**Dual-arm assembly robot: product brief**

**Who needs it, and why**
- An industrial service company overhauls pumps and gear units, and builds its own equipment for its depots.
- Fitters there hold heavy parts in both hands while somebody else drives the screws. A robot with a human-sized upper body on a fixed stand shall take over this work at benches made for standing people.
- Volume: 5 a year.

**What it must do**
- Carry 10 kg on each arm, both at once.
- Reach at least 650 mm from shoulder centre to tool flange.
- Place a tool at any angle in front of the chest.
- Turn the upper body 45° each way, bend it 25° forward, and lean it to both sides.
- Lift parts with either hand, and with one hand tighten screws to 15 N m with the torque recorded.
- See the bench and the work at each hand, and feel contact forces at each hand.

**Limits**
- Height: 2,000 mm at most, for depot doors.
- Floor area: 800 mm square, cables apart.
- Mass: 200 kg at most, for the depot's light hoist.

**Interfaces**
- Tool flange to ISO 9409-1-50-4-M6.
- Motor amplifiers for 200 V stand in a separate cabinet, which is another project.

**Duty and environment**
- One shift a day in a dry indoor hall, inside a guarded cell.
- Wearing parts last 3,500 working hours.
- Raised loads stay up when power fails.
- The depot's own fitters repair it with hand tools. An arm must come off without cutting a cable.

**The maker**
- A special-machine builder with machining, sheet metal, welding, printing and painting, and the usual suppliers of castings, forgings, mouldings, profiles, gears, drives and electronics.

## Design

**What the brief asks of the joints**

A hook hangs its load 224 mm beyond the wrist centre. With the elbow at its straightest, 30°, the wrist centre stands 677 mm from the shoulder, so the load acts at 0.90 m: 10 × 9.81 × 0.90 = 88 N m. The arm's own weight, estimated at 15 kg, and the hand bring the shoulder to about 160 N m. The elbow needs about 90 N m and the wrist bend about 23. Two loaded arms held forward over a leaning chest ask about 400 N m of the waist.

**Decisions**

1. **Two screws share each shoulder.** Geared joints would put two strain wave units at each shoulder, the second carried by the first. In size 40, which also turns the column, each is 175 mm across and weighs 5.8 kg. Instead, two ball screw slides stay in the chest and push rods under the upper arm. Equal strokes lift the arm; opposite strokes roll it about its own length. Screw, nut, rail and carriage weigh 1.4 kg a slide.
   - Thrust: 1.27 N m × 36/24 × 2π / 4 mm × 0.9 = 2.7 kN.
   - Lift at mid-travel: 2 × 2.7 kN × 77 mm = 416 N m. Roll: 2 × 2.7 kN × 45 mm = 243 N m.
   - With the arm lowered, lift falls to an estimated 140 N m, but the upper arm then hangs near upright and asks far less.

2. **The same slide everywhere.** Eight slides use a 400 W motor, a 16 × 4 screw and a size 20 roller guide. The rod pushes 37 mm off the screw's axis, so the peak of 4.3 kN puts about 161 N m on the carriage, and an estimated 200 when the rod stands aslant. It bears 480. The rail sits in a milled groove, against one flank.

3. **A waist with a hole in it.** Geared pitch and roll joints would put reducers and shafts on two crossing axes, right where the cables must rise. Two slides pitch and roll the chest on an open cross, and leave the middle free. Leaning forward and sideways with one arm stretched, the chest may load one slide with an estimated 3.6 kN. These belts are therefore geared 60 to 24, which gives 4.5 kN; the amplifiers limit it to 4.3. Below them a hollow size 40 unit turns the column.

4. **The elbow motor stays off the elbow.** A motor and reducer at the elbow would add their weight 305 mm out. One slide lies between the upper arm's two plates and works a 61 mm crank. The lever is about 44 mm at both ends of travel: 2.7 kN × 44 mm = 119 N m. I rate the joint at 110, against the 90 needed.

5. **Wrist motors beside their joints.** Long shafts and bevel gears would slim the wrist, but add two meshes to shim and their backlash. Three 100 W motors drive strain wave units instead. For the bend, 0.32 N m × 40/28 × 100 × 0.66 = 30 N m, against 23. The last motor stands inside the wrist body, under a cap.

6. **Plates for the frame.** At five a year, castings would need patterns for a dozen shapes, and a welded frame would need machining after it had drawn. Plates of 6061, mostly 12 and 20 mm thick, are milled, dowelled and bolted. Pocket corners are rounded for the cutter. Sliders, gimbals and rods are 7075; cross shafts and crank pins are 42CrMo4.

7. **A stand that no weld can pull.** The S235 deck is machined alone and bolted to four turned legs, 70 mm thick, on a 700 mm base plate. Even without the robot's own weight to help, a static 400 N m asks only 400 / 0.62 = 650 N of a pair of anchors on their 620 mm square.

8. **Cables through the centre.** Loops outside the column would catch on the bench. A 39 mm trunk rises through the turn unit, column and waist cross. A guide that turns with the column, 40.8 mm inside, keeps it off the unit's fast input, and a slack bow pays out as the waist bends. The arm harness parts at a plug behind the sternum, and again at the elbow. Five thin torsion cables pass through the hollow forearm unit. Every motor cable is screened.

9. **Hands that lift, drive and feel.** Each flange carries a six-axis force sensor, a hook and a camera; two more cameras sit in the head. The right hand adds a bought nutrunner with a torque sensor.

10. **Covers without moulds.** Chest, head, shoulders and rim are printed in PA12 powder with walls of about 3 to 4 mm, and bonded where they exceed our printer. The flatter slant and forearm covers are printed ABS. The skirt is rolled and spun 5052.

**Making**
- Milled: 6061 and 7075 plates, blocks and rods; steel arm lugs, bearing caps and the deck's seat.
- Turned: legs, elbow posts, neck, pins and shafts; joint blocks are then milled.
- Laser cut, some folded: S235 base, column shells, most motor plates and connector panel; 5052 brackets.
- Printed, then painted where seen: PA12 and ABS covers. Cable guides stay bare.
- By hand: edges of the skirt and column shells, before powder coating.
- Bought: motors, reducers, screws, guides, bearings, belts, bushes, buffers, connectors, sensors and nutrunner.

**Assembly**
1. Stand, deck, turn unit, its motor and belt; then dome and skirt.
2. Every screw drive goes together alike: rail into its groove, its plate bolted to the drive plate, then the slide, built aside, run on. Each nut is tightened last, at the foot of its stroke, where the screw centres it.
3. Column cheeks and their drive plate bolted up; the waist cross lowered between them and pinned; the column bolted to the turn unit.
4. Both shoulder frames joined by back plate and sternum, then lowered onto the cross.
5. Upper arms slid into their gimbals and held by one M10 screw each; rods pinned.
6. Forearms, wrists, hands and cables; then covers and head.

**Service**
- The skirt halves come off sideways and bare the turn drive.
- Slide motors shift 1.5 mm each way to tension their belts.
- The forearm's roll belt is reached by drawing four screws through holes in the elbow plate.

**Check against the brief**
- 10 kg an arm: met by estimate for static load at elbow, wrist and waist, with about 90 of 110 N m at the elbow, 23 of 30 at the wrist bend and at the forearm roll, and 3.6 of 4.3 kN on one waist slide. The right elbow's sum must still take in the 2.1 kg nutrunner. The shoulder isn't shown: at the top of its lift, roll has only 125 N m, a bent elbow can ask about 90 of it, and lift draws on the same rods. Their thrust is to be worked out over the whole travel; above 2.7 kN, these belts must be geared lower too. Full-load moves are to be tested.
- Reach 650 mm: met, 677 + 64 = 741 mm.
- Any tool angle: to be tested. Six axes an arm allow it in principle, but their travels limit it. Each arm is singular where tan A2 = 28 / (395 sin A3), at 4 to 8° of roll. Straight moves must keep 15° clear. Which angles remain, on the right with the nutrunner fitted, is to be worked out from the model before release.
- Turn, bend and lean: met, 50° each way, 30° forward and 15° to each side.
- 15 N m, recorded: the torque is met, as the tool tightens to 20. Recording needs the tool's controller in the cabinet, and is to be tested. The flange joint is rated for 10 and takes the reaction within its peak of 28, so only briefly.
- Sight and touch: touch is met by two force sensors. The head sees the bench, and the right camera its tool. The left camera looks outward: it finds a part before the hook turns to it. Neither sees its hook at work: the right lens ends only 22 mm above the hook's seat and 76 mm to its side, with the stem between. That is missed, and whether the head's view serves is to be tested. Rather than wait for that, each hand must get a camera that looks down into its hook before release. Its place, tilt and lens, and its room beside load and forearm, are to be worked out; if the left camera moves for it, the hand must point at a part to find it. If the right one stays on its tool, a fifth camera needs a lead of its own through the forearm, and a larger switch, as all five ports are taken. The model doesn't have this yet.
- Height: met, about 1,790 mm.
- Floor area: met, about 700 by 711 mm with the sockets.
- Mass: met by estimate, 168 kg; to be weighed.
- Flange and 200 V: met, with four M6 on a 50 mm circle round a 31.5 mm recess, and fifteen 200 V motors.
- Dry hall: met, as bearings and reducers are sealed and no water need be kept out.
- 3,500 hours: to be tested. (9.5 / 1.6 kN)³ million turns at 750 rpm last 4,650 hours, if 1.6 kN is a fair mean. Each slide's mean must come from its duty, and bushes, belts, reducers and torsion cables still need a life sum.
- Loads held without power: brakes on all fifteen axes; to be tested, once the motor's data show that a brake holds 2.7 kN × 4 mm / (2π) × 24/36 = 1.15 N m.
- Repair: met for taking an arm off: its cables unplug, and screws and pins release it. Pressed bearings and shrunk cross shafts need more than hand tools, so there it is missed. Each part that holds one is therefore stocked as a spare with it already fitted, before the first robot goes to a depot, and the fitters change it whole. That ties up money in parts, and whether the depot can pick the shims that preload new bearings is to be tried.

**Trade-offs I accept**
- About 0.06 mm of play in a rod's bushes becomes 0.06 × 741/77 = 0.6 mm at the flange. Cameras and force sensors must find the last fraction.
- Lift and roll share their rods, so each reaches its ends only with the other near zero.
- The controller must keep the nutrunner from swinging into the forearm.
- Open rods and cranks rely on the cell's guard.

design.py (build123d, millimetres) builds the pieces and their assembly, and ends with product, the parts list, where each made piece names the folder of its shop programs. Its other words: bodies: what moves as one, the first standing still; joins: how the copies of a body hold; joints: a tree, each at 0 in the pose drawn; stops: copies that meet at the end of a range; loops: pins that close a linkage; couples: gears, screws, belts and cables; cables: drawn only; order: each copy with the way it comes from, and how far; show: about six seconds of the product at work; stands: false if it is held, hung or bolted down; mounted: what a wall, door or bench holds; yearly: how many are made in a year; spec: the ratings, loads, sizes and flows of such a product; drives: what moves each axis; tools: tool points with their payload. Part 1 of 6:

FILE: design.py
"""Dual-arm parallel link assembly robot: three waist axes, two arms of six axes, a nutrunner and two lifting hooks.

Pairs of ball screw slides work in parallel on the waist and shoulder gimbals, one more bends each elbow,
and strain wave units turn the column and the wrists. Left and right are the robot's own; it faces -y.
"""

import math
from bisect import bisect
from collections import defaultdict, namedtuple
from contextlib import contextmanager
from functools import cache
from itertools import accumulate

from build123d import *


X, Y, Z = Vector(1, 0, 0), Vector(0, 1, 0), Vector(0, 0, 1)
LOW = (Align.CENTER, Align.CENTER, Align.MIN)
CUT = Mode.SUBTRACT


def polar(r, angle):
    return r * math.cos(math.radians(angle)), r * math.sin(math.radians(angle))


def circle_of(d, count, start=0):
    return [polar(d / 2, start + k * 360 / count) for k in range(count)]


def grid(xs, ys):
    return [(x, y) for x in xs for y in ys]


def both(*values):
    return [side * v for v in values for side in (-1, 1)]


def turned(point, angle):
    c, s = polar(1, angle)
    return point[0] * c - point[1] * s, point[0] * s + point[1] * c, *point[2:]


def whole(half):
    """An outline from its half at +x."""
    return [*half, *((-p[0], *p[1:]) for p in half[::-1] if p[0])]


Belt = namedtuple("Belt", "teeth width driven driver")
BELT_PITCH = 3  # HTD 3M


def pitch_radius(teeth):
    return teeth * BELT_PITCH / (2 * math.pi)


def centres(belt):
    r1, r2 = pitch_radius(belt.driven), pitch_radius(belt.driver)
    runs = belt.teeth * BELT_PITCH - math.pi * (r1 + r2)
    return (runs + math.sqrt(runs**2 - 8 * (r1 - r2) ** 2)) / 4


# Screws
CLEAR = {3: 3.4, 4: 4.5, 5: 5.5, 6: 6.6, 8: 9, 10: 11}
COUNTERBORE = {3: 6.5, 4: 8, 5: 10, 6: 11, 8: 15}
PITCH = {3: 0.5, 4: 0.7, 5: 0.8, 6: 1, 8: 1.25, 10: 1.5, 12: 1, 17: 1, 23: 1}
CAP_HEAD = {3: (5.5, 2.5), 4: (7, 3), 5: (8.5, 4), 6: (10, 5), 8: (13, 6), 10: (16, 8)}  # ISO 4762: head, key
BUTTON_HEAD = {3: (5.7, 2), 4: (7.6, 2.5), 5: (9.5, 3), 6: (10.5, 4)}  # ISO 7380: head, key
SUNK_HEAD = {10: (22.4, 6)}  # ISO 10642: head, key
LOCK_WASHER = (4.1, 7.6, 0.9)  # DIN 127 B, drawn flat and without its split
CLINCH = {4: (7.9, 5.4), 5: (8.7, 6.4)}  # self-clinching nut: body, shank
INSERT_HOLE, INSERT_LENGTH, BOSS_D = 5, 6, 13
PLATE, WALL, LEAD_IN = 12, 3, 0.5
DOWEL_DEPTH, SHIM = 14, 0.5  # a frame dowel's blind hole; a shim, picked in steps of 0.01 to preload a pair of bearings

# The controller also limits axes in pairs: A1 and A2 share their rods, so with A2 at 25 degrees A1 runs from -20 to 25, and each reaches its ends only with the other near 0;
# while the nutrunner is fitted, it keeps the right A5 and A6 from swinging it into the forearm
TRAVEL = {"W1": (-50, 50), "W2": (-10, 30), "W3": (-15, 15), "A1": (-40, 50), "A2": (-40, 40), "A3": (30, 120), "A4": (-180, 180), "A5": (-110, 110), "A6": (-180, 180)}
POSE = {"left": dict(A1=-3, A2=15, A3=112, A4=44, A5=99, A6=46), "right": dict(A1=3, A2=5, A3=95, A4=40, A5=91, A6=2)}
# Each arm is singular where tan A2 = ELBOW_Z / (FOREARM sin A3), at 4 to 8 degrees. Straight moves keep 15 degrees of A2 clear of that; joint moves alone cross it.
BUFFERED, BUFFER_OVERRUN = ("A1", "A2", "A3"), 1  # these axes meet a buffer so many degrees past their travel; at full thrust it gives about one more
BUFFER_D, BUFFER_HEAD, BUFFER_HEIGHT, BUFFER_STUD, BUFFER_HOLE = 18, 5, 10, 8, 12
MASTER_PIN = 6  # W1 to A2 are zeroed at 0 and A3 at 90 degrees by a gauge pin through a reamed hole in each link


def limits(axis):
    """Where an axis meets its buffers, or else its travel."""
    past = BUFFER_OVERRUN * (axis in BUFFERED)
    return TRAVEL[axis][0] - past, TRAVEL[axis][1] + past


# Bought drive units
Motor = namedtuple("Motor", "side length flange pilot bolts screw shaft shaft_length flat")
MOTOR_400 = Motor(60, 126, 7, 50, circle_of(70, 4, 45), 5, 14, 30, 1)
MOTOR_100 = Motor(40, 101, 6, 30, circle_of(46, 4, 45), 4, 8, 25, 0.5)
MOTOR_SOCKET = (23.5, 0, 18 - MOTOR_100.length)  # the mouth of a 100 W motor's keyed socket, which faces its flange
TAIL_SOCKET, SIDE_SOCKET = Plane((0, 0, -MOTOR_400.length - 12), X, -Z), Plane((-38, 0, 11 - MOTOR_400.length), Z, -X)  # the mouth of a 400 W motor's; the waist's have it at the side
PLUG_THREAD, PLUG_GRIP, PLUG_KNEE, PLUG_REACH = {"data": 12, "motor": 17, "tool": 23}, 8, 22, 36  # round connectors M12, M17 and M23; an angled plug's height and length
Reducer = namedtuple("Reducer", "d flange bolts screw body pilot depth nose out_z out_d out_bolts out_screw shaft bore in_d in_bolts in_screw")
TURN_UNIT = Reducer(175, 14, circle_of(158, 12), 6, 140, 140, 40, 27, 30, 118, circle_of(88, 12), 6, 55, 46, 64, circle_of(55, 6), 4)
ROLL_UNIT = Reducer(95, 7, circle_of(84, 8, 22.5), 4, 74, 74, 16, 14, 17, 62, circle_of(46, 8), 4, 26, 21, 32, circle_of(26, 4), 3)
BEND_UNIT = Reducer(84, 7, circle_of(74, 8), 3, 64, 64, 16, 14, 20, 54, circle_of(40, 12, 15), 3, 24, 0, 32, circle_of(26, 4), 3)
FLANGE_UNIT = Reducer(73, 9, circle_of(65, 8, 22.5), 3, 56, 30, 4, 12, 15, 40, circle_of(23, 6), 4, 16, 8, 0, [], 0)
INPUT_END = 8
SLIDE_BELT, ELBOW_BELT, TURN_BELT = Belt(70, 15, 36, 24), Belt(90, 15, 36, 24), Belt(148, 9, 80, 48)
WAIST_BELT = Belt(84, 15, 60, 24)  # one waist slide alone carries the chest when it leans forward and to that side
ROLL_BELT, BEND_BELT = Belt(56, 9, 40, 24), Belt(120, 9, 40, 28)
TAKE_UP, NUT_PLATE_T, NUT_PLATE_ROOM = 1.5, 5, 32  # a motor shifts so far each way to tension its belt; the steel plate that takes a slide motor's screws
PULLEYS = {  # teeth, belt width, bore, grams
    "Screw pulley": (SLIDE_BELT.driven, SLIDE_BELT.width, 10, 40),
    "Waist screw pulley": (WAIST_BELT.driven, WAIST_BELT.width, 10, 120),
    "Slide motor pulley": (SLIDE_BELT.driver, SLIDE_BELT.width, MOTOR_400.shaft, 28),
    "Turn motor pulley": (TURN_BELT.driver, TURN_BELT.width, MOTOR_400.shaft, 65),
    "Wrist motor pulley": (ROLL_BELT.driver, ROLL_BELT.width, MOTOR_100.shaft, 23),
    "Bend motor pulley": (BEND_BELT.driver, BEND_BELT.width, MOTOR_100.shaft, 28),
}
PULLEY_FLANGE, PULLEY_PLAY, PULLEY_HUB = 1.2, 1.3, 7.5
CLAMP_HUB, CLAMP_WALL, CLAMP_SCREW = 9, 9.5, (4.5, 4)  # a motor pulley's slit hub; its cross screw, from the bore and from the slit
SCREW_BEARING, PIVOT_BEARING, SWING_BEARING, WRIST_BEARING = (12, 32, 10), (20, 42, 12), (25, 47, 12), (40, 52, 7)

# Screw slide: z along the screw from the drive plate, x toward the rod, y toward the rail
SCREW_D, SCREW_LEAD, SCREW_THREAD, SCREW_END, SCREW_END_D = 16, 4, 168, 52, 10
KEY, KEY_LENGTH, KEY_SEAT, KEY_Z = 3, 16, 3.2, -40  # DIN 6885 A; the keyway's floor, from the axis
NUT_D, NUT_LENGTH, NUT_FLANGE, NUT_BOLTS = 28, 40, 10, circle_of(38, 4, 45)  # screw and nut are drawn without their ball track
SLEEVE_GRIP = 0.6  # a buffer sleeve's bore is so much under its seat
NUT_FLOAT, NUT_BUFFER = 0.5, (NUT_D - SLEEVE_GRIP, 38, 23)  # the slider's bore lets the nut find its screw; a sleeve on the nut lands on the bearing cap before carriage or fork can strike
RAIL_Y, RAIL_GROOVE, RAIL_SIZE, RAIL_SEAT = 52, 3.5, 20, 12  # the plate's face, and the depth of the groove that holds the rail in line
RAIL_FROM, RAIL_LENGTH, ELBOW_RAIL_LENGTH, RAIL_HOLES = -5, 200, 179, range(15, 166, 30)
RAIL_FOOT = RAIL_Y + RAIL_GROOVE
FLANK_PLAY = 0.15  # a rail or carriage is screwed down against the +x flank of its groove, and has this room at the other; so has a rod end's ball in its slider
CARRIAGE_Y, CARRIAGE_HALF, CARRIAGE_BOLTS, CARRIAGE_SINK = RAIL_FOOT - 30, 22, grid(both(16), both(18)), 6
STROKE, ELBOW_STROKE = (41.5, 149), (38, 131)
SLIDER_HALF, SLIDER_FORK, SLIDER_LUG, SLIDER_SLOT, SLIDER_LIP, SLIDER_PIN = 25, 13, 8, 20, (26, 30), (36, 10)
DRIVE_PLATE, DRIVE_DOWEL_Z, MOTOR_SINK, MOTOR_Y, BELT_Z = 20, -13, 13.5, 10, -35  # the motor stands so high that its pilot clears the pulley's hub
CAP_SIZE, CAP_BOLTS, CAP_GAP, BEARING_TOP = (46, 38, 10), grid(both(17), both(13)), 0.5, 4  # the cap bears on the outer rings alone
BEARING_FLOOR = BEARING_TOP - 2 * SCREW_BEARING[2]
ROD_LENGTH, ELBOW_ROD_LENGTH, ROD_END_REACH, ROD_THICK = 115, 119, 33, 16
ROD_THROAT, FORK_INSIDE, FORK_HALF, FORK_BOLTS, FORK_DOWEL = 28, 13, 19, grid((-34, -52), (0,)), [(-43, 0)]
BLOCK_D, BLOCK_HALF, JOURNAL_BUSH, TRUNNION_BUSH = 28, 9, (15, 17, 9, 23), (10, 12, 7, 18)  # half width over the bushes; their bore, seat, length and flange
TRUNNION_FLOAT = 0.1  # between a joint block and each bush flange in its fork
ROD_BUSH, ROD_FLOAT, CRANK_PIN_D = (22, 25, 15), 0.3, 28
JOURNAL, SHAFT_D, SHAFT_COLLAR, CIRCLIP_GROOVE, RUNNING, PRESS, SHRINK = JOURNAL_BUSH[0], 22, 25, (14.3, 1.1), 0.03, 0.03, 0.05
TIGHT, SLIP, PILOT_PLAY = 0.02, 0.01, 0.12  # a bearing's housing, N7, and a dowel's holes, one under size and one over; a bearing's shaft, g5; the milled seats of the turn unit and the wrist stubs
GUIDE_GAP, GUIDE_COLLAR, PRINT_PLAY = 1, 2.5, 0.2  # a cable guide: clear of the reducer's input; its collar; its seat

# Pivot: a flanged pin slides through a plate into a bearing, and preloads it through a shim
PIVOT_FLANGE, PIVOT_FLANGE_T, PIVOT_SEAT, PIVOT_BOLTS, PIVOT_GAP = 44, 4, 25, circle_of(35, 6), 1
HUB_PILOT = (12, 4)  # bored true to the journal, for an elbow encoder's hub

# Stand
BASE, BASE_T, ANCHORS, ANCHOR_HOLE = 700, 12, grid(both(310), both(310)), 18
LEG, LEG_LENGTH, LEG_THREAD, LEG_SINK, LEGS = 70, 355, 30, 23, grid(both(120), both(120))  # faced to one length
DECK, DECK_T, DECK_SEAT = 340, 20, 2  # machined on its own and bolted on, so no weld draws the turn unit's seat
DECK_TOP, TURN_MASTER = BASE_T + LEG_LENGTH + DECK_T, (78, 55)
STOP_D, STOP_R, STOP_SINK, STOP_OVERRUN = 16, 100, 18, 3  # W1's stop pins meet so many degrees past its travel
STOP_PINS = [polar(STOP_R, 180 + a) for a in both(TRAVEL["W1"][1] + STOP_OVERRUN + 2 * math.degrees(math.asin(STOP_D / 2 / STOP_R)))]
MOTOR_POST, MOTOR_POSTS = 50, grid((95, 155), both(45))
DOME_POST, DOME_POSTS = 20, grid(both(135), both(135))
SKIRT_R, SKIRT_T, DOME_FLAT, DOME_R, DOME_DROP, DOME_HOLE = 346, 2, 215, 200, 110, 220
DRUM_R, DRUM_HEIGHT, DRUM_ARC, DRUM_NOTCH = SKIRT_R + SKIRT_T + 0.2, 310, 179.8, (184, 166)
DRUM_SCREW_Z, DRUM_SCREWS = 310, (-60, 0, 60)
PANEL_Y, PANEL_SIZE, PANEL_BOLTS, SOCKETS = 330, (200, 44, 180), grid(both(85), (-30,)), grid(both(55), (92,))
SOCKET_HOLE, SOCKET_BOLTS, SOCKET_BACK = (35, 112), grid(both(16), both(65)), 22  # heavy-duty connector, size 24 B
CONTACT_D, CONTACTS = 14, grid(both(8), range(-45, 46, 18))  # each cable ends in a screened insert of its own, which unclips and passes the trunk's guides
PANEL_SOCKETS, FLANGED_SOCKET = {"data": 48, "tool": 100}, (-14, 3, 23)  # heights of the round ones; such a socket's back, flange and mouth
TRUNK_D, TRUNK_LINING, TRUNK_BAND, TRUNK_CLIP_WIDTH = 39, 1.5, 1, 20
TRUNK_EYE = (TRUNK_D / 2 + 12, TRUNK_D / 2 + TRUNK_LINING + TRUNK_BAND)
TRUNK_BAR, BASE_CLAMP_Y, COLUMN_CLAMP_Z, CHEST_CLAMP_Z = (221, 24, 6), 185, 520, 1135  # the trunk is clamped on the stand, in the column and in the chest
EARTH_BASE, EARTH_COLUMN_Z = (115, 225), 660  # studs of the sockets' earth wires

# Column and waist
TABLE_Z, TABLE_T = DECK_TOP - DECK_SEAT + TURN_UNIT.out_z, 20
CHEEK_X, CHEEK_HALF, CHEEK_FOOT_BOLTS, CHEEK_FOOT_DOWELS = 99, 80, both(22, 66), both(44)
TRUNK_BAR_BOLTS, COLUMN_TRUNK_Y = grid(both(CHEEK_X + PLATE / 2), (0,)), CHEEK_HALF - MOTOR_POST - TRUNK_EYE[1]
BASE_BOLTS = [(x, PANEL_Y + y) for x, y in PANEL_BOLTS] + [(x, BASE_CLAMP_Y) for x, _ in TRUNK_BAR_BOLTS]
COLUMN_Y, COLUMN_T, COLUMN_R, COLUMN_Z = 130, 2, 12, (418, 958)
SHELL_BOLT_Y, SHELL_BOLT_Z = 25, (470, 700, 935)
WAIST_Z, WAIST_DRIVE_Z, WAIST_SCREW_Y = 985, 798, 52
WAIST_DRIVE_BOLTS, WAIST_DRIVE_DOWELS = [*grid((-30, 20), (-DRIVE_PLATE / 2,)), (70, DRIVE_DOWEL_Z)], (-52, 34)
WAIST_CRANK, WAIST_ROD_X = (95, 40), 66
CROSS_HALF, CROSS_BORE, CROSS_BORE_Y, CROSS_WING, CROSS_SQUARE, ROUND_END = 28, 80, 16, 52, 66, 54
PITCH_MASTER, ROLL_MASTER = 66, -36  # from the waist's centre: rearward, and to the side
LINER_THROAT, LINER_BOLTS, TRUNK_BUSH = 46, grid(both(34), (44,)), (42, 47, 14, 52)  # the bush's bore, hole, length and collar
YOKE_Y, BACK_Y, BACK_T, STERNUM_Y, SPINE_HALF = -45, 75, 20, -82, 60
BACK_PAD_T, BACK_PAD_Z = 40, (1024, 1244)  # the back plate is thick where it carries the chest alone
PLATFORM_Z, PLATFORM_T, PLATFORM_BOLTS, PLATFORM_DOWELS = 1097, 16, both(20), both(38)
GUSSET_Z, GUSSET_BOLTS = (1038, 1089), (1050, 1076)
LUG_X, LUG_T, LUG_BOLTS = 38, 16, (1036, 1063)
EARTH_YOKE_Z, EARTH_CHEEK_Z, TERMINAL = (1063, 1092), (925, 855), (12, 4.5, 0.8)  # earth studs; a ring terminal's reach, barrel and thickness
RIM = [(COLUMN_Z[1], 192), (963, 204), (972, 208), (987, 198), (1004, 168), (1017, 130), (1025, 88)]  # height, half width
RIM_OVAL, RIM_MOUTH = 0.88, (198, 334, 50)  # depth over width; width, depth and corner of the mouth
RIM_SKEW = 49  # a quarter lies so in the printer

# Chest
NECK_Z, NECK_Y, NECK_D, NECK_HEIGHT, NECK_BOLTS, NECK_PLATE_BOLTS = 1598, 4, 40, 56, circle_of(28, 4, 45), both(22)
TIE_Z, TIE_BOLTS, TRUNK_Y, STERNUM_SEAM = 1234, both(15), BACK_Y - DOME_POST - TRUNK_EYE[1], 0.6
CHEST = [(0, 1636), (58, 1634), (100, 1629), (115, 1620), (122, 1576), (135, 1517), (146, 1480), (147, 1458), (136, 1428), (104, 1373), (70, 1334), (35, 1307), (0, 1298)]
BADGE = [(0, 1532), (30, 1531), (52, 1527), (65, 1522), (77, 1511), (84, 1491), (83, 1474), (80, 1461), (74, 1443), (59, 1413), (41, 1388), (21, 1373), (0, 1369)]
BADGE_FLOOR, BADGE_BEVEL = -159, 7.5  # it lies in a recess with a bevelled rim
BACK = [*CHEST[:7], (147, 1456), (140, 1424), (114, 1372), (80, 1336), (42, 1316), (0, 1310)]
COLLAR_SEAM = [(-170, 1604), (-60, 1564)]  # y, z; bonded
CHEST_JOINT, BACK_JOINT = 1461, 1473  # bonded, as the printer takes 165 at most
CHEST_SWELL = [(4, 0), (-30, 0), (-62, 0), (-88, 0.02), (-108, 0.1), (-128, 0.3), (-146, 0.54), (-158, 0.74), (-164, 0.86)]  # y, share of the way to the badge's outline
BACK_SWELL = [(4.5, 0), (36, 0), (68, 0), (94, 0.02), (112, 0.1), (127, 0.3), (136, 0.56), (140, 0.79)]
CHEST_BOLTS, BACK_BOLTS = [(-32, 1495), (32, 1495), (0, 1410)], grid(both(48), (1420, 1510))
ARMPIT_Z = 1466
WING = [(104, -101, 101, 1400, 1627, 3, ARMPIT_Z), (135, -100, 100, 1400, 1608, 3, ARMPIT_Z), (170, -97, 98, 1400, 1586, 3, ARMPIT_Z), (200, -93, 95, 1400, 1566, 3, ARMPIT_Z), (228, -86, 90, 1400, 1544, 3, ARMPIT_Z)]
WING_END = [(186, 1590), (203, 1556), (215, 1532), (219, 1512), (215, 1493), (208, 1483)]
SCARF_R = 0.7  # wing and shoulder cap lap at a slant, and their thin edges are rounded
ARMPIT = [(208, 1483), (188, 1490), (168, 1482), (153, 1467)]
BOARD, BOARD_Z, BOARD_BOLTS, BOARD_POST = (110, 70, 1.6), 1370, grid(both(49), both(29)), 10
BOARD_INLET, BOARD_FEED, BOARD_OUTLETS, BOARD_PLUG = (0, -24), (0, 20), grid(both(30), (-14, 3, 20)), 7
SWITCH, SWITCH_Z, SWITCH_BOLTS, SWITCH_PORTS = (84, 44, 20), 1540, grid(both(49), (0,)), (0, *both(16, 32))  # the cameras' Ethernet switch
PAIR_D, LEAD_CLIP_X, LEAD_CLIP_Z = 12, 49, {"arm": 1351, "head": 1381}  # clips that relieve the board's plugs
ARM_SOCKET, ARM_SOCKET_AT, ARM_SOCKET_BOLTS, ARM_PLUG = (28, 48, 34), (25, 1335), grid((-7,), both(14)), 34  # each arm's harness unplugs behind the sternum
TOOL_OUTLET_Z, TOOL_CLIP_AT = 1290, (13, 1165)  # the nutrunner's lead plugs into the back

# Head: rows run backward from the face, which looks down by HEAD_TILT
FACE_AT, HEAD_TILT, HEAD_SEAM = (0, -95, 1699), 30, 34
FACE_SKEW = 25  # the face lies so in the printer
HEAD = [(0, -151, 151, -45, 42, (2.5, 2), 2), (14, -155, 155, -50, 49, (2.7, 2), 2), (34, -157, 157, -57, 54, (2.9, 2.1), 0), (70, -155, 155, -72, 54, (3, 2.2), -6), (105, -144, 144, -85, 42, 2.6, -18),
        (135, -122, 122, -88, 21, 2.4, -32), (157, -90, 90, -82, -3, 2.2, -42), (170, -54, 54, -71, -24, 2.1, -47), (176, -16, 16, -56, -42, 2, -49)]
WINDOW = [(0, 30), (60, 28), (108, 19), (129, 8), (133, 1), (126, -8), (100, -20), (55, -31), (0, -35)]
WINDOW_T, HEAD_BOLTS, HEAD_PAD, EYES, EYE_DEPTH = 2, both(143), 16, both(55), 67
HEAD_SOLE, HEAD_INLET, HEAD_KEYWAY = 110, 42, 94  # the slots let a key reach the face's screws
CAMERA, CAMERA_BOLTS, CAMERA_SOCKET = (29, 30, 22), grid(both(10), (0,)), (0, -21.5, 12)  # side, case, lens

# Shoulder frame: x out along the arm, y rearward, z up the slant
SHOULDER, LEAN, TOE_IN = (232, -23, 1335), 38, 30
SLANT_DRIVE_Z, SLANT_SCREW = -225, (10, 21)
FORK_Y = SLANT_SCREW[1] + RAIL_Y
SLANT_FOOT_BOLTS, SLANT_FOOT_DOWELS = (-31, -7, 27), (-43, -19)
TONGUE_END, TONGUE_FRONT_BOLTS, TONGUE_BACK_BOLTS = -100, (-91.5,), (-88, -58)  # along the slant's normal, before the toe-in
BRIDGE_Z, BRIDGE_T, BRIDGE_BOLTS, BRIDGE_END_BOLTS = 78, 16, (-92, -80, -62), (-298, -278)
BUNDLE_D, BRIDGE_CLIP, ARM_CLIP, ARM_CLIP_Y, CLIP_POST = 20, (-76, 22), 108, 58, 30
WING_BOLTS, HOOD_BOLTS = grid((-215,), (-15, 60)), grid((-135,), (5, 60))
GIMBAL, GIMBAL_SQUARE, GIMBAL_TOP = (56, 2 * (FORK_Y - PIVOT_GAP), 60), 29, 38
TAIL_T, TAIL_UNDER, LOW_BUFFER_X, HIGH_BUFFER_R = 22, -14, -71, 88  # the gimbal's tail swings between a buffer under the bridge and one on the front plate
BUFFER_Y = (TAIL_T - GIMBAL[1]) / 2
LIFT_STOP, LIFT_STOP_BOLTS = (38, 18, 21), grid(both(11), (-9,))
LIFT_STOP_AT = Rot(0, 0, limits("A1")[1]) * Pos(-HIGH_BUFFER_R, TAIL_UNDER - BUFFER_HEIGHT)
PEG_SLEEVE = (STOP_D - SLEEVE_GRIP, 22, 16)  # on a peg in the root plate; it lands on the gimbal's top at each end of A2
PEG_Z = (GIMBAL_TOP + PEG_SLEEVE[1] / 2) / polar(1, limits("A2")[1])[0]
LIFT_MASTER, SWING_MASTER = (20, 30), (-40, 30)
STRIP, STRIP_AT, STRIP_BOLTS = (52, 22, 1.5), (2, 75), grid((-18, -4, 10), (2,))
SHOULDER_CRANK, SHOULDER_ROD_Y = (70, -31), 42
GUARD_DEPTH, GUARD_BOLTS = 35, grid((-5,), both(58))
ELBOW_GUARD_DEPTH, ELBOW_GUARD_BOLTS = 28, grid((38, 52), (25,))  # along the belt
SLANT_COVER_Y, SLANT_COVER_BOLTS, COVER_SINK = 108, [(-12, -207), (-34, 45)], 4.5
SLANT_COVER = [(-262, -19, 32, -15, 15, 3.5, 0), (-228, -20, 33, -16, 16, 3.5, 0), (-150, -21, 36, -17, 17, 3.5, 0), (-66, -18, 41, -17, 17, 3.5, 0), (-47, -12, 45, -14, 14, 3.2, 0),
               (-30, -4, 51, -21, 21, 3, 0), (-4, -1, 57, -22, 22, 3, 0), (32, 2, 57, -21, 21, 3, 0), (78, 6, 52, -18, 18, 3, 0)]
HOOD = [(-200, -60, 106, 20, 160, 2.8, 91), (-160, -62, 108, 20, 170, 2.8, 91), (-125, -62, 108, 20, 175, 2.8, 91), (-50, -60, 106, 20, 167, 2.8, 91), (-26, -56, 102, 20, 160, 2.8, 91), (-14, -48, 96, 20, 152, 2.8, 91)]
HOOD_MOUTH = [(-33, -70), (-23, 30, 200), (-12, 90)]

# Upper arm, in the shoulder frame as A1 and A2 turn it
UPPER_ARM, ELBOW_Z, ELBOW_CRANK, CRANK_ANGLE = 305, 28, 61, 162
ROOT_X, ROOT_R, ROOT_PILOT, SWING_BOLTS = 38, 28, 20, circle_of(42, 6)
ARM_FLOOR, ARM_ROOF = -2, 84  # middles of the two plates
FLOOR_BOLTS, FLOOR_DOWELS, ROOF_BOLTS, ROOF_DOWELS = both(35, 51), both(43), (-16, 0, 16), both(8)
ELBOW_DRIVE_X, ELBOW_SCREW_Y, ELBOW_DRIVE_BOLTS, ELBOW_DRIVE_DOWELS = 104, 14, (-16, 44), (-4, 32)
ARM_LUG_BOLTS, ARM_LUG_DOWELS, ARM_LUG_TIE, ARM_LUG_HALF, ARM_LUG_FOOT, LUG_EYE = grid((106, 126), both(18)), grid((116,), both(18)), [(59, 0)], 9.5, 10, 16
POST_D, POST_HALF, POST_BOLTS, NOSE_R = 52, 62, circle_of(62, 4, 45), 37
ENCODER_BOLTS, ENCODER_FOOT_BOLTS, ENCODER_FOOT, ENCODER_TOP, ENCODER_SOCKET = grid((0,), both(11)), grid((186,), both(7)), 22, 130, (0, 22, -4.5)
ENCODER_Z, TETHER_Z, TETHER_T, TETHER_BEND, TETHER_BOLTS = 124, 115, 0.3, 1.2, grid((255,), both(8))  # the encoder rides on its hub; a leaf only keeps it from turning
TETHER_PATH = [(249, TETHER_Z), (270, TETHER_Z), (270, ENCODER_Z), (UPPER_ARM + 6, ENCODER_Z)]
ELBOW_STOP_T, ELBOW_STOP_BOLTS, ELBOW_PLATE_HIT = 20, [(220, 20), (220, 4), (246, 4)], -62  # its buffers take the crank pin and the elbow plate's back
ELBOW_MASTER = (18, -42)
ARM_COVER_BOLTS = [(76, 12), (132, 12)]
ARM_COVER = [(40, -27, 46, 40, 102, 5, 70), (112, -31, 62, 40, 104, 5, 70), (182, -36, 68, 40, 138, 4.5, 70),
             (260, -40, 66, 40, 137, 4.5, 70), (312, -38, 56, 40, 136, 4.5, 70), (330, -35, 50, 40, 135, 4.5, 70)]

# Forearm: x from the elbow axis toward the wrist
FOREARM = 395
ELBOW_PLATE, ELBOW_PLATE_X, ELBOW_PLATE_T, ELBOW_PLATE_BOLTS, PILOT_DEPTH = 150, 66, 14, both(45, 63), 2
ELBOW_PLATE_DOWELS = both(22)
ELBOW_SOCKET, ELBOW_SOCKET_BOLTS, ELBOW_PLUG = (46, 75, 36, 28), grid((64,), both(50)), 34  # its ends across the plate, half its length, and its height; the plug's hood
ELBOW_POWER_HALF, ELBOW_EARTH = 17, (38, 60)  # the wrist motors' plug lies between those of the force sensor and the camera
ELBOW_DATA = [Plane((ELBOW_SOCKET[1] + 10, y, -ELBOW_SOCKET[3] / 2), -Z, X) for y in both(28)]
CUP_D, CUP_BORE, CUP_X, CUP_FLOOR, CUP_BOLTS = 125, 100, (81, 131), 7, circle_of(111, 4, 45)
CUP_RELIEF = (34, 22)  # in the wall, round the motor's pulley at full take-up
CUP_DOWELS, ROLL_PLATE_T, ROLL_PLATE_HALF, ROLL_PLATE_BOLTS = [polar(56, a) for a in both(55)], 3, 32, grid((22, 44), both(26.5))
BULKHEAD_T, FOREARM_HALF, FORK_R, FORK_GAP, FORK_ROOT, FORK_CORNER, FORK_SEAT = 6, 56, 50, 39, 300, 11, 46
FOREARM_X = CUP_X[1] + BULKHEAD_T
FOREARM_RIBS = (170, 230, 290, 350)
FOREARM_COVER_BOLTS, COVER_FLANK = grid(FOREARM_RIBS, both(37)), 6
BEND_PLATE_T, BEND_PLATE_BOLTS = 4, grid((305, 322), both(12))
BELT_COVER_DEPTH, CABLE_COVER_DEPTH = 31, 14
LEAD_SOCKETS, LEAD_SOCKET = grid((188,), both(13)), (-12, 12)  # the hand's leads plug into the cable cover; a socket's two ends
STUB_BUSH = (25, 28, 35, 1.5)  # bore, hole, flange and its thickness
FOREARM_CLIP = (FOREARM_RIBS[1], -46)  # holds the nutrunner's lead

# Wrist and hands: origin where the wrist axes meet, the flange toward -z
WRIST_SIDE, WRIST_BULGE, WRIST_FLAT, WRIST_Z, WRIST_FLOOR, WRIST_CAP_TOP = 34, 41, 31, (-36, 48), -24, 80
WRIST_HALF, WRIST_BOSS = 37, 58
WRIST_ROOM, WRIST_CAP_BOLTS = (24, 27), grid(both(32), (0,))
ZERO_PLATE, ZERO_PLATE_AT, ZERO_PLATE_BOLTS = (26, 14, 3), (39, -26), grid(both(8), (0,))
FLANGE_Z, FLANGE_T, FLANGE_WEB = WRIST_Z[0] - FLANGE_UNIT.out_z, 13, 2.5
FLANGE_D, FLANGE_PILOT, FLANGE_BOLTS, FLANGE_DOWEL = 63, 31.5, circle_of(50, 4, 45), (25, 0)  # ISO 9409-1-50-4-M6; the recess is free to 6.5 deep
SENSOR_D, SENSOR_T, SENSOR_BOLTS, SENSOR_SOCKET = 76, 17, circle_of(64, 12), -45
COUPLING_Z = FLANGE_Z - FLANGE_T - SENSOR_T
HAND_Z, HAND_PILOT, HAND_BOLTS = -98, 12, circle_of(24, 4, 45)
SENSOR_DOWEL, HAND_DOWEL = [(24, 0)], [(13, 0)]  # they carry the flange's clocking on to the hand
DOWEL_SLOT = 1  # pilots centre the force sensor; its dowels only clock it, in radial slots so much longer than wide
HAND_BLOCK, TOOL_PLATE_T = (50, 54, 24), 18
HOOK_Y, HOOK_LENGTH, HOOK_BOLTS = 30, 146, grid(both(10), (-115,))
STEM_AT, STEM, STEM_BOLTS = (22, 27), (20, 26, 94), grid((0,), both(7))
CRADLE, CRADLE_BOLTS, CRADLE_SEAT = (48, 34, 16), (8, 24), (29, 20)
HAND_CAMERA_BOLTS = grid(both(9), (HOOK_Y + PLATE / 2,))
TOOL_AT, TOOL_NOSE, TOOL_BOLTS = (85, 51), 27, circle_of(52, 2, 135)
TOOL_CAMERA_AT = (52, 55)  # it looks down the nutrunner at the socket and the hook

SLANT = Pos(SHOULDER) * Rot(0, LEAN, 0)
FACE = Plane(FACE_AT, x_dir=(0, *polar(1, HEAD_TILT)), z_dir=(0, *polar(1, HEAD_TILT + 90)))


def slant_xz(across, along):
    at = (SLANT * Pos(across, 0, along)).position
    return at.X, at.Z


STERNUM_BOLTS = whole([*(slant_xz(u, SLANT_DRIVE_Z - DRIVE_PLATE / 2) for u in TONGUE_FRONT_BOLTS), *(slant_xz(u, BRIDGE_Z) for u in BRIDGE_END_BOLTS)]) + grid(TIE_BOLTS, (TIE_Z,))
SPINE_BOLTS = [*(slant_xz(u, SLANT_DRIVE_Z - DRIVE_PLATE / 2) for u in TONGUE_BACK_BOLTS), *(slant_xz(u, BRIDGE_Z) for u in BRIDGE_END_BOLTS)]
SPINE_DOWELS = [slant_xz(sum(TONGUE_BACK_BOLTS) / 2, SLANT_DRIVE_Z - DRIVE_PLATE / 2), slant_xz(sum(BRIDGE_END_BOLTS) / 2, BRIDGE_Z)]
WAIST_BOLTS = grid(PLATFORM_BOLTS, (PLATFORM_Z,)) + grid(both(SPINE_HALF - PLATE / 2), GUSSET_BOLTS)
WAIST_DOWELS = grid(PLATFORM_DOWELS, (PLATFORM_Z,))


# ---------------------------------------------------------------- features


def outline(points):
    """A polygon in the open sketch; a third number rounds that corner."""
    corners = [p[:2] for p in points]
    if sum(a[0] * b[1] - a[1] * b[0] for a, b in zip(corners, corners[1:] + corners[:1])) < 0:
        corners.reverse()
    face = Face(Wire.make_polygon(corners))
    for x, y, r in (p for p in points if len(p) > 2):
        face = face.fillet_2d(r, [face.vertices().sort_by_distance((x, y, 0))[0]])
    add(face)


def frame(x0, x1, y0, y1, r=0):
    return [(x, y, r) if r else (x, y) for x, y in ((x0, y0), (x1, y0), (x1, y1), (x0, y1))]


def prism(points, start, end, plane=Plane.XY, mode=Mode.ADD):
    with BuildSketch(plane.offset(start)) as sketch:
        outline(points)
    extrude(sketch.sketch, amount=end - start, dir=plane.z_dir, mode=mode)


def flat(points, thickness):
    prism(points, -thickness / 2, thickness / 2)


def window(points, plane=Plane.XY):
    prism(points, -2000, 2000, plane, CUT)


def rounds(d, points, start, end, plane=Plane.XY, mode=Mode.ADD):
    with Locations(*(plane.location * Pos(x, y, min(start, end)) for x, y in points)):
        Cylinder(d / 2, abs(end - start), align=LOW, mode=mode)


def holes(d, points, start=-200, end=200, plane=Plane.XY):
    rounds(d, points, start, end, plane, CUT)


def disc(d, start, end, plane=Plane.XY):
    rounds(d, [(0, 0)], start, end, plane)


def bore(d, start=-200, end=200, plane=Plane.XY):
    holes(d, [(0, 0)], start, end, plane)


def counterbored(size, points, seat, top, plane=Plane.XY):
    holes(CLEAR[size], points, plane=plane)
    holes(COUNTERBORE[size], points, seat, top, plane)


def master_holes(points, start=-200, end=200, plane=Plane.XY):
    """For the gauge pin that zeroes an axis."""
    holes(MASTER_PIN + TIGHT, points, start, end, plane)


def slots(size, points):
    """Screw holes that let a motor's plate shift along x."""
    with BuildSketch() as sketch:
        with Locations(*points):
            SlotCenterToCenter(2 * TAKE_UP, CLEAR[size])
    extrude(sketch.sketch, 50, both=True, mode=CUT)


def dowel_slots(d, points, start, end):
    """They fit a dowel across y, and leave it free along x."""
    with BuildSketch(Plane.XY.offset(start)) as sketch:
        with Locations(*points):
            SlotCenterToCenter(DOWEL_SLOT, d + TIGHT)
    extrude(sketch.sketch, end - start, mode=CUT)


def rail_groove(x, drive_plate, side, length=RAIL_LENGTH, plane=Plane.XY):
    """Along y, in one face of a plate; its +x flank sets the rail in line."""
    start = drive_plate + RAIL_FROM
    prism(frame(x - RAIL_SIZE / 2 - FLANK_PLAY, x + RAIL_SIZE / 2, start - 5, start + length + 5, 4.5), side * (PLATE / 2 - RAIL_GROOVE), side * PLATE / 2, plane, CUT)


def spun(points, plane=Plane.XY, mode=Mode.ADD):
    """The outline (radius, height) revolved about the plane's normal."""
    with BuildSketch(Plane(plane.origin, plane.x_dir, -plane.y_dir)) as sketch:
        outline(points)
    revolve(sketch.sketch, Axis(plane.origin, plane.z_dir), mode=mode)


def seat(d, at, mouth, floor, plane=Plane.XY):
    """A bore with a lead-in at its mouth."""
    step = math.copysign(LEAD_IN, floor - mouth)
    spun([(0, mouth), (d / 2 + LEAD_IN, mouth), (d / 2, mouth + step), (d / 2, floor), (0, floor)], Plane(plane.location * Pos(*at)), CUT)


def stepped(start, *steps):
    """The outline of a shaft from (diameter, end) steps, with a lead-in at both ends."""
    points = [p for (d, end), begin in zip(steps, [start, *(s[1] for s in steps)]) for p in ((d / 2, begin), (d / 2, end))]
    (r0, z0), (r1, z1) = points[0], points[-1]
    return [(0, z0), (r0 - LEAD_IN, z0), (r0, z0 + LEAD_IN), *points[1:-1], (r1, z1 - LEAD_IN), (r1 - LEAD_IN, z1), (0, z1)]


def folded(path, thickness, radius, start, end, plane=Plane.XY):
    """Sheet that lies left of the path, bent at its corners to the inner radius."""
    ways = [(Vector(b) - Vector(a)).normalized() for a, b in zip(path, path[1:])]
    near, far = [], []
    for p, a, b in zip(path, [ways[0], *ways], [*ways, ways[-1]]):
        q, turn = Vector(p) + Z.cross(a + b) * (thickness / (1 + a.dot(b))), a.cross(b).Z
        radii = [(), ()] if abs(turn) < 1e-6 else [(radius + thickness * (turn > 0),), (radius + thickness * (turn < 0),)]
        near.append((*p, *radii[0]))
        far.append((q.X, q.Y, *radii[1]))
    prism(near + far[::-1], start, end, plane)


def pivot_holes(x, y, thickness=PLATE):
    for side in (-1, 1):
        seat(PIVOT_SEAT, (x, y), side * thickness / 2, 0)
    holes(4, [(x + a, y + b) for a, b in PIVOT_BOLTS])


def bearing_seat(bearing, mouth, relief, plane):
    """The seat of a bearing whose outer ring stops on a shoulder, and the room behind it."""
    seat(bearing[1] - TIGHT, (0, 0), mouth, mouth - math.copysign(bearing[2], mouth), plane)
    bore(bearing[1] - 6, mouth, relief, plane)


def insert_bosses(points, foot, top, within, plane=Plane.XY):
    """Posts from a cover's wall down to the frame, each with the hole of a heat-set insert."""
    for x, y in points:
        post = Solid.make_cylinder(BOSS_D / 2, abs(top - foot), Plane(plane.location * Pos(x, y, min(foot, top))))
        add(post & within if within else post)
    holes(INSERT_HOLE, points, foot, foot + math.copysign(INSERT_LENGTH + 4, top - foot), plane)


def other_hand(piece):
    with BuildPart() as part:
        add(mirror(piece, Plane.XZ, mode=Mode.PRIVATE))
    return part.part


def cross_section(x, y0, y1, z0, z1, n, mid, slope, side):
    """The outline across X at x: y0 to y1 wide at height mid, z0 to z1 high. n: 2 an ellipse, 3 full, 6 nearly square; (above, below) if they differ. Both halves lean in from mid by slope, the draft."""
    y, half, edges = (y0 + y1) / 2, (y1 - y0) / 2, []
    for high, power in zip((z1 - mid, z0 - mid), n if isinstance(n, tuple) else (n, n)):
        if abs(high) < 1e-6:
            edges.append(Edge.make_line((x, y1, mid), (x, y0, mid)))
            continue
        lean = min(slope * abs(high), 0.6 * half)
        turns = [k * math.pi / 400 for k in range(401)]
        rise = [abs(math.sin(t)) ** (2 / power) if 0 < k < 400 else 0 for k, t in enumerate(turns)]
        fine = [Vector(x, y + (half - lean * r) * math.copysign(abs(math.cos(t)) ** (2 / power), math.cos(t)), mid + high * r) for t, r in zip(turns, rise)]
        run = [0, *accumulate((b - a).length for a, b in zip(fine, fine[1:]))]
        spots = [(bisect(run, s := run[-1] * k / 12) - 1, s) for k in range(1, 12)]
        points = [fine[0], *(fine[i] + (fine[i + 1] - fine[i]) * ((s - run[i]) / (run[i + 1] - run[i])) for i, s in spots), fine[-1]]
        ways = [Vector(0, -lean, way * high).normalized() * (run[-1] / 12) for way in (1, -1)]
        edges.append(Edge.make_spline(points, ways, parameters=list(range(13)), scale=False))
    return Wire([edges[side < 0], Edge.make_line((x, y0, mid), (x, y1, mid))] if side else edges)


def rounded(s, depth, how):
    """Rows that close the end s over depth: a "dome", a barrel about "y" or "z" (which narrows at its tip, for draft), or "flat" with an edge of that radius."""
    x, y0, y1, z0, z1, n, mid = s
    y, out = (y0 + y1) / 2, []
    for f in (0.12, 0.2, 0.3, 0.4, 0.5, 0.6, 0.7, 0.8, 0.87, 0.93, 0.97, 0.99, 1):
        fy, fz = {"dome": (f, f), "y": (1, f), "z": (f, 1 - (1 - f) ** 4 * 1.3), "flat": (1, 1)}[how]
        edge = abs(depth) * (1 - f) * (how == "flat")
        out.append((x + depth * (1 - math.sqrt(1 - f * f)), y + (y0 - y) * fy + edge, y + (y1 - y) * fy - edge, mid + (z0 - mid) * fz + edge, mid + (z1 - mid) * fz - edge, n, mid))
    return out


def even(rows):
    """Rows at even steps, on curves that pass through the given ones and never overshoot them: a loft through uneven sections bulges."""
    flat = [(*r[:5], *(r[5] if isinstance(r[5], tuple) else (r[5], r[5])), r[6]) for r in rows]
    steps = [math.hypot(b[0] - a[0], max(abs(v - u) for u, v in zip(a[1:5], b[1:5]))) for a, b in zip(flat, flat[1:])]
    rates = [[(v - u) / h for u, v in zip(a, b)] for a, b, h in zip(flat, flat[1:], steps)]
    slopes = [rates[0], *([2 * p * q / (p + q) if p * q > 0 else 0 for p, q in zip(a, b)] for a, b in zip(rates, rates[1:])), rates[-1]]
    out, count = [], min(max(round(sum(steps) / 15), 20), 40)
    for i in range(count):
        s, k = i * sum(steps) / (count - 1), 0
        while k < len(steps) - 1 and s > steps[k]:
            s, k = s - steps[k], k + 1
        t, h = s / steps[k], steps[k]
        r = [(1 + 2 * t) * (1 - t) ** 2 * a + t * (1 - t) ** 2 * h * p + t * t * (3 - 2 * t) * b + t * t * (t - 1) * h * q for a, b, p, q in zip(flat[k], flat[k + 1], slopes[k], slopes[k + 1])]
        out.append((*r[:5], (r[5], r[6]), r[7]))
    return out


def laid(rows, wall, start, end, past):
    rows = [(*r[:5], r[5] if len(r) > 5 else 2.5, r[6] if len(r) > 6 else (r[3] + r[4]) / 2) for r in rows]
    if wall:
        slope = lambda k, i: (rows[min(k + 1, len(rows) - 1)][i] - rows[max(k - 1, 0)][i]) / (rows[min(k + 1, len(rows) - 1)][0] - rows[max(k - 1, 0)][0])
        rows = [(r[0], *(r[i] + wall * math.hypot(1, slope(k, i)) * (1 if i % 2 else -1) for i in range(1, 5)), *r[5:]) for k, r in enumerate(rows)]
    for way, how in ((1, start), (-1, end)):
        first, rest = (rows[0], rows[1:]) if way > 0 else (rows[-1], rows[-2::-1])
        first = (first[0] + way * (wall if how else -past * bool(wall)), *first[1:])
        rows = ((rounded(first, way * max(how[0] - wall, 1), how[1]) if how else [first]) + rest)[::way]
    return even(rows)


def body(rows, wall=0.0, start=None, end=None, side=0, past=1.0, draft=0.0, at=Plane.XY):
    """A smooth solid along X through rows (x, y0, y1, z0, z1, n, mid); n and mid may be left off; mid = z0 (a flat bottom) is for solid bodies with square or dome ends only.
    start, end: (depth, "dome", "y", "z" or "flat") closes that end inside the first or last x, round or with an edge radius, and the next row lies further in than depth; None cuts it square and leaves it open.
    With wall: the room inside, which runs past an open end. side: 1 or -1 gives only what lies above or below mid; a room then reaches 1 past it, so that a half shell is the one less the other. at: where X, Y and Z lie."""
    rows = [(*r[:6], r[6] - side * bool(wall)) for r in laid(rows, wall, start, end, past)]
    near = [(rows[max(k - 1, 0)], rows[min(k + 1, len(rows) - 1)]) for k in range(len(rows))]
    steep = [min(math.hypot(1, max(abs(b[1] - a[1]), abs(b[2] - a[2])) / (b[0] - a[0])), 4) for a, b in near]
    return Solid.make_loft([at * cross_section(*r, math.tan(math.radians(draft)) * s, side) for r, s in zip(rows, steep)])


# ---------------------------------------------------------------- bought parts


def make_screw(standard, d, length):
    shank = [(0, -length), (0.39 * d, -length), (d / 2, 0.11 * d - length), (d / 2, 0)]
    if standard == "ISO4762":
        (head, key), top = CAP_HEAD[d], d
        crown = [(head / 2, 0), (head / 2, 0.9 * d), (0.45 * head, d)]
    elif standard == "ISO7380":
        (head, key), top = BUTTON_HEAD[d], 0.55 * d
        crown = [(head / 2, 0), (head / 2, 0.08 * d), (0.4 * head, 0.35 * d), (0.23 * head, top)]
    elif standard == "ISO10642":
        (head, key), top = SUNK_HEAD[d], 0
        shank[-1], crown = (d / 2, (d - head) / 2), [(head / 2, 0)]
    else:
        key, top, crown = d / 2, 0, []
    with BuildPart() as screw:
        spun([*shank, *crown, (0, top)])
        prism(circle_of(key / math.cos(math.pi / 6), 6), top - 0.55 * (top or d), top, mode=CUT)
    return screw.part


def make_thin_nut(d, flats, height):
    with BuildPart() as nut:
        prism(circle_of(flats / math.cos(math.pi / 6), 6), 0, height)
        spun([(0, 0), (flats / 2, 0), (flats / 2 + 0.8 * height, height / 2), (flats / 2, height), (0, height)], mode=Mode.INTERSECT)
        bore(d)
    return nut.part


def make_dowel(d, length):
    with BuildPart() as pin:
        disc(d, 0, length)
        chamfer(pin.edges().filter_by(GeomType.CIRCLE), 0.1 * d)
    return pin.part


def make_sleeve(inner, outer, length):
    with BuildPart() as sleeve:
        disc(outer, 0, length)
        bore(inner)
    return sleeve.part


def make_buffer_stud():
    with BuildPart() as stud:
        spun(stepped(-BUFFER_STUD, (6, 0), (BUFFER_D, BUFFER_HEAD)))
        prism(circle_of(4.6, 6), 1.5, BUFFER_HEAD, mode=CUT)
    return stud.part


def make_buffer_pad():
    with BuildPart() as pad:
        spun(stepped(BUFFER_HEAD, (BUFFER_D, BUFFER_HEIGHT)))
        bore(5)
    return pad.part


def make_insert():
    with BuildPart() as insert:
        disc(INSERT_HOLE, -INSERT_LENGTH, 0)
        bore(4)
    return insert.part


def make_clinch_nut(d):
    with BuildPart() as nut:
        disc(CLINCH[d][0], 0, 2)
        disc(CLINCH[d][1], -0.9, 0)
        bore(d)
    return nut.part


def make_flanged_bush(inner, outer, length, flange):
    with BuildPart() as bush:
        disc(outer, -length, 0)
        disc(flange, -1, 0)
        bore(inner)
    return bush.part


def round_socket(root, mouth, plane=Plane.XY):
    """A keyed M8 socket."""
    floor = mouth - math.copysign(5, mouth - root)
    disc(8, root, mouth, plane)
    bore(6.4, floor, mouth, plane)
    prism(frame(2.4, 3.5, -0.6, 0.6), floor, mouth, plane)


def keyed_mouth(d, plane=Plane.XY):
    bore(d - 3, -PLUG_GRIP, 0, plane)
    prism(frame(d / 2 - 2.5, d / 2 - 1, -0.8, 0.8), -PLUG_GRIP, 0, plane)


def threaded_socket(d, root, plane=Plane.XY):
    """A round connector's barrel; the plane lies on its mouth."""
    spun(stepped(root, (d, 0)), plane)
    keyed_mouth(d, plane)


def make_plug(d, angled=True):
    """A screened round plug with its coupling ring; an angled one's cable leaves along x."""
    with BuildPart() as plug:
        if angled:
            spun(stepped(-PLUG_GRIP, (d + 4, 8), (d, PLUG_KNEE)))
            spun(stepped(-d / 2 - 1, (d + 2, PLUG_REACH - 8), (d - 3, PLUG_REACH)), Plane(Z * PLUG_KNEE, Z, X))
        else:
            spun(stepped(-PLUG_GRIP, (d + 3, 6), (d + 2, PLUG_REACH - 10), (d - 3, PLUG_REACH)))
        bore(d, -PLUG_GRIP, 0)
    return plug.part


def make_lead_socket():
    with BuildPart() as socket:
        disc(12, LEAD_SOCKET[0], 0)
        prism(circle_of(17.3, 6), 0, 4)
        round_socket(4, LEAD_SOCKET[1])
    return socket.part


def keyed_face(half, low, high, inset):
    """The mating face of a square connector; one corner is the key."""
    x, low, high = half - inset, low + inset, high - inset
    return [(-x, low), (x - 4, low), (x, low + 4), (x, high), (-x, high)]

def make_elbow_socket():
    """In the elbow plate's frame, on its back."""
    start, end, half, height = ELBOW_SOCKET
    with BuildPart() as socket:
        prism(frame(-half, half, -height, 0, 3), start, end, Plane.YZ)
        prism(frame(end - 22, end, -58, 58, 4), -4, 0)
        prism(keyed_face(ELBOW_POWER_HALF, -height, 0, 2), end - 10, end, Plane.YZ, CUT)
        for mouth in ELBOW_DATA:
            threaded_socket(PLUG_THREAD["data"], -11, mouth)
        holes(CLEAR[5], ELBOW_SOCKET_BOLTS)
    return socket.part


def square_plug(start, length, half, low, high):
    with BuildPart() as plug:
        prism(frame(-half, half, low, high, 3), start, start + length, Plane.YZ)
        chamfer(plug.edges().group_by(Axis.X)[-1], 2)
        prism(keyed_face(half, low, high, 2.5), start - 9, start, Plane.YZ)
    return plug.part


def make_elbow_plug():
    return square_plug(ELBOW_SOCKET[1], ELBOW_PLUG, ELBOW_POWER_HALF, -ELBOW_SOCKET[3], 0)


def make_arm_socket():
    length, width, height = ARM_SOCKET
    with BuildPart() as socket:
        prism(frame(-width / 2, width / 2, 0, height, 3), 0, length, Plane.YZ)
        prism(frame(-13, 4, -20, 20, 3), 0, 3)
        prism(keyed_face(width / 2, 0, height, 2), length - 10, length, Plane.YZ, CUT)
        holes(CLEAR[4], ARM_SOCKET_BOLTS)
    return socket.part


def make_arm_socket_right():
    return other_hand(make_arm_socket())


def make_arm_plug():
    return square_plug(ARM_SOCKET[0], ARM_PLUG, ARM_SOCKET[1] / 2, 0, ARM_SOCKET[2])


def make_arm_plug_right():
    return other_hand(make_arm_plug())


def flange_bolts(d):
    return grid(both(d / 2 + 1), both(d / 2 + 1))


def make_flanged_socket(d):
    back, flange, mouth = FLANGED_SOCKET
    with BuildPart() as socket:
        prism(frame(*both(d / 2 + 4.5, d / 2 + 4.5), 3), 0, flange)
        disc(min(d, 16), back, 0)
        threaded_socket(d, -mouth, Plane.XY.offset(mouth))
        holes(CLEAR[3], flange_bolts(d))
    return socket.part


def make_ethernet_switch():
    width, depth, height = SWITCH
    with BuildPart() as switch:
        prism(frame(*both(width / 2, depth / 2), 2), 0, height)
        prism(frame(*both(width / 2 + 13, 8), 3), 0, 2)
        holes(CLEAR[4], SWITCH_BOLTS)
        for x in SWITCH_PORTS:  # latching sockets; the supply's lies under the middle one
            prism(frame(x - 6, x + 6, -depth / 2, 6 - depth / 2), 11, 17, mode=CUT)
        prism(frame(-4, 4, -depth / 2, 6 - depth / 2), 3, 8, mode=CUT)
    return switch.part


def make_cable_bush():
    inner, hole, flange, thick = STUB_BUSH
    with BuildPart() as bush:
        spun(stepped(-20, (hole, 0), (flange, thick)))
        bore(inner)
    return bush.part


KEYWAY = Plane((-KEY_SEAT, 0, KEY_Z), Z, -X)


def key_shape(plane=Plane.XY, mode=Mode.ADD):
    with BuildSketch(plane) as sketch:
        SlotOverall(KEY_LENGTH, KEY)
    extrude(sketch.sketch, KEY, dir=plane.z_dir, mode=mode)


def make_key():
    with BuildPart() as key:
        key_shape()
        chamfer(key.faces().filter_by(Plane.XY).edges(), 0.2)
    return key.part


def make_standoff():
    with BuildPart() as post:
        prism(circle_of(6.35, 6), 0, BOARD_POST)
        disc(3, -6, 0)
        bore(3, BOARD_POST - 7, BOARD_POST)
    return post.part


def make_circlip():
    """DIN 471, 15 x 1."""
    with BuildPart() as ring:
        rounds(17.8, [(-0.45, 0)], 0, 1)
        prism(frame(5, 10.5, -5, 5, 1), 0, 1)
        bore(CIRCLIP_GROOVE[0])
        window(frame(0, 12, -1.65, 1.65))
        holes(1.7, grid((8.6,), both(3.35)))
    return ring.part


def make_ring(bearing, outer):
    d, big, width = bearing
    race, play = d + 0.32 * (big - d), 0.05
    balls = race + 0.3 * (big - d)
    with BuildPart() as ring:
        if outer:
            spun(stepped(0, (big, width)))
            bore(race + 2 * play)
            bore(balls + 2 * play, width / 4, 3 * width / 4)
        else:
            disc(race, 0, width)
            disc(balls, width / 4, 3 * width / 4)
            bore(d)
    return ring.part


def make_motor_case(m, socket=TAIL_SOCKET):
    """Flange, stator, brake and encoder cap; the shaft leaves along +z."""
    half, notch = m.side / 2, abs(m.bolts[0][0]) - CAP_HEAD[m.screw][0] / 2 - 0.7
    with BuildPart() as case:
        prism(frame(-half, half, -half, half, 0.1 * m.side), -0.82 * m.length, 0)
        for angle in range(0, 360, 90):
            prism([turned(p, angle) for p in frame(notch, m.side, notch, m.side, 3.5)], -m.length, -m.flange, mode=CUT)
        spun(stepped(-m.length, (0.85 * m.side, -m.flange)))
        disc(m.pilot, 0, 2.5)
        holes(CLEAR[m.screw] if m is MOTOR_400 else m.screw, m.bolts, -m.flange, 0)
        bore(m.shaft + 0.1, -0.75 * m.length, 3)
        bore(m.side / 2 + 0.6, -0.5 * m.length - 0.1, -11.9)
        if m is MOTOR_400:  # keyed socket for power, brake and encoder
            threaded_socket(PLUG_THREAD["motor"], -16, socket)
        else:
            x, _, mouth = MOTOR_SOCKET
            prism(frame(half - 6, x + 3.5, -7, 7, 1), 2 - m.length, mouth)
            prism([(x - 2.5, -6), (x + 1, -6), (x + 2.5, -4.5), (x + 2.5, 6), (x - 2.5, 6)], mouth - 6, mouth, mode=CUT)
    return case.part


def make_motor_rotor(m):
    with BuildPart() as rotor:
        spun(stepped(0.1 - 0.75 * m.length, (m.shaft, -0.5 * m.length), (m.side / 2, -12), (m.shaft, m.shaft_length)))
        prism(frame(m.shaft / 2 - m.flat, m.shaft, -m.shaft, m.shaft), 4, m.shaft_length, mode=CUT)
    return rotor.part


def make_reducer_housing(u):
    with BuildPart() as case:
        spun(stepped(-u.depth, (u.pilot, 0), (u.d, u.flange), (u.body, u.nose)))
        holes(CLEAR[u.screw], u.bolts)
        bore(u.out_d + 0.2, 2, u.out_z)
        bore(u.shaft + 0.2)
    return case.part


def make_reducer_output(u):
    with BuildPart() as output:
        spun(stepped(2.1, (u.out_d, u.out_z)))
        holes(u.out_screw, u.out_bolts, u.out_z - 2.5 * u.out_screw, u.out_z)
        bore(u.shaft + 0.4)
    return output.part


def make_reducer_input(u):
    end = -u.depth - INPUT_END
    with BuildPart() as shaft:
        if u.in_d:
            spun(stepped(end, (u.in_d, -u.depth - 0.4), (u.shaft, u.out_z - 1)))
            holes(u.in_screw, u.in_bolts, end, end + 7)
            if u.bore:
                bore(u.bore)
        else:  # the wave generator sits on the motor's flatted shaft
            spun(stepped(-u.depth, (u.shaft, u.out_z - 6)))
            bore(u.bore)
            prism(frame(u.bore / 2 - MOTOR_100.flat, u.bore / 2 + 1, -3, 3), -u.depth, u.out_z - 6)
            bore(3, 0, u.shaft, Plane.YZ)
    return shaft.part


def pulley_half(width):
    return (width + PULLEY_PLAY) / 2 + PULLEY_FLANGE


def toothed_rim(teeth, width, flanged=False):
    # The teeth of pulleys and belts are drawn with straight flanks
    tip, half = pitch_radius(teeth) - 0.38, pulley_half(width)
    groove = [(tip - 0.04, -1.1), (tip - 1.28, -0.6), (tip - 1.28, 0.6), (tip - 0.04, 1.1)]
    prism([turned(p, k * 360 / teeth) for k in range(teeth) for p in groove], -half, half)
    if flanged:  # only the motor's is, so that the belt slips on over the other
        for side in (-1, 1):
            disc(round(2 * tip + 4.5), side * half, side * (half - PULLEY_FLANGE))
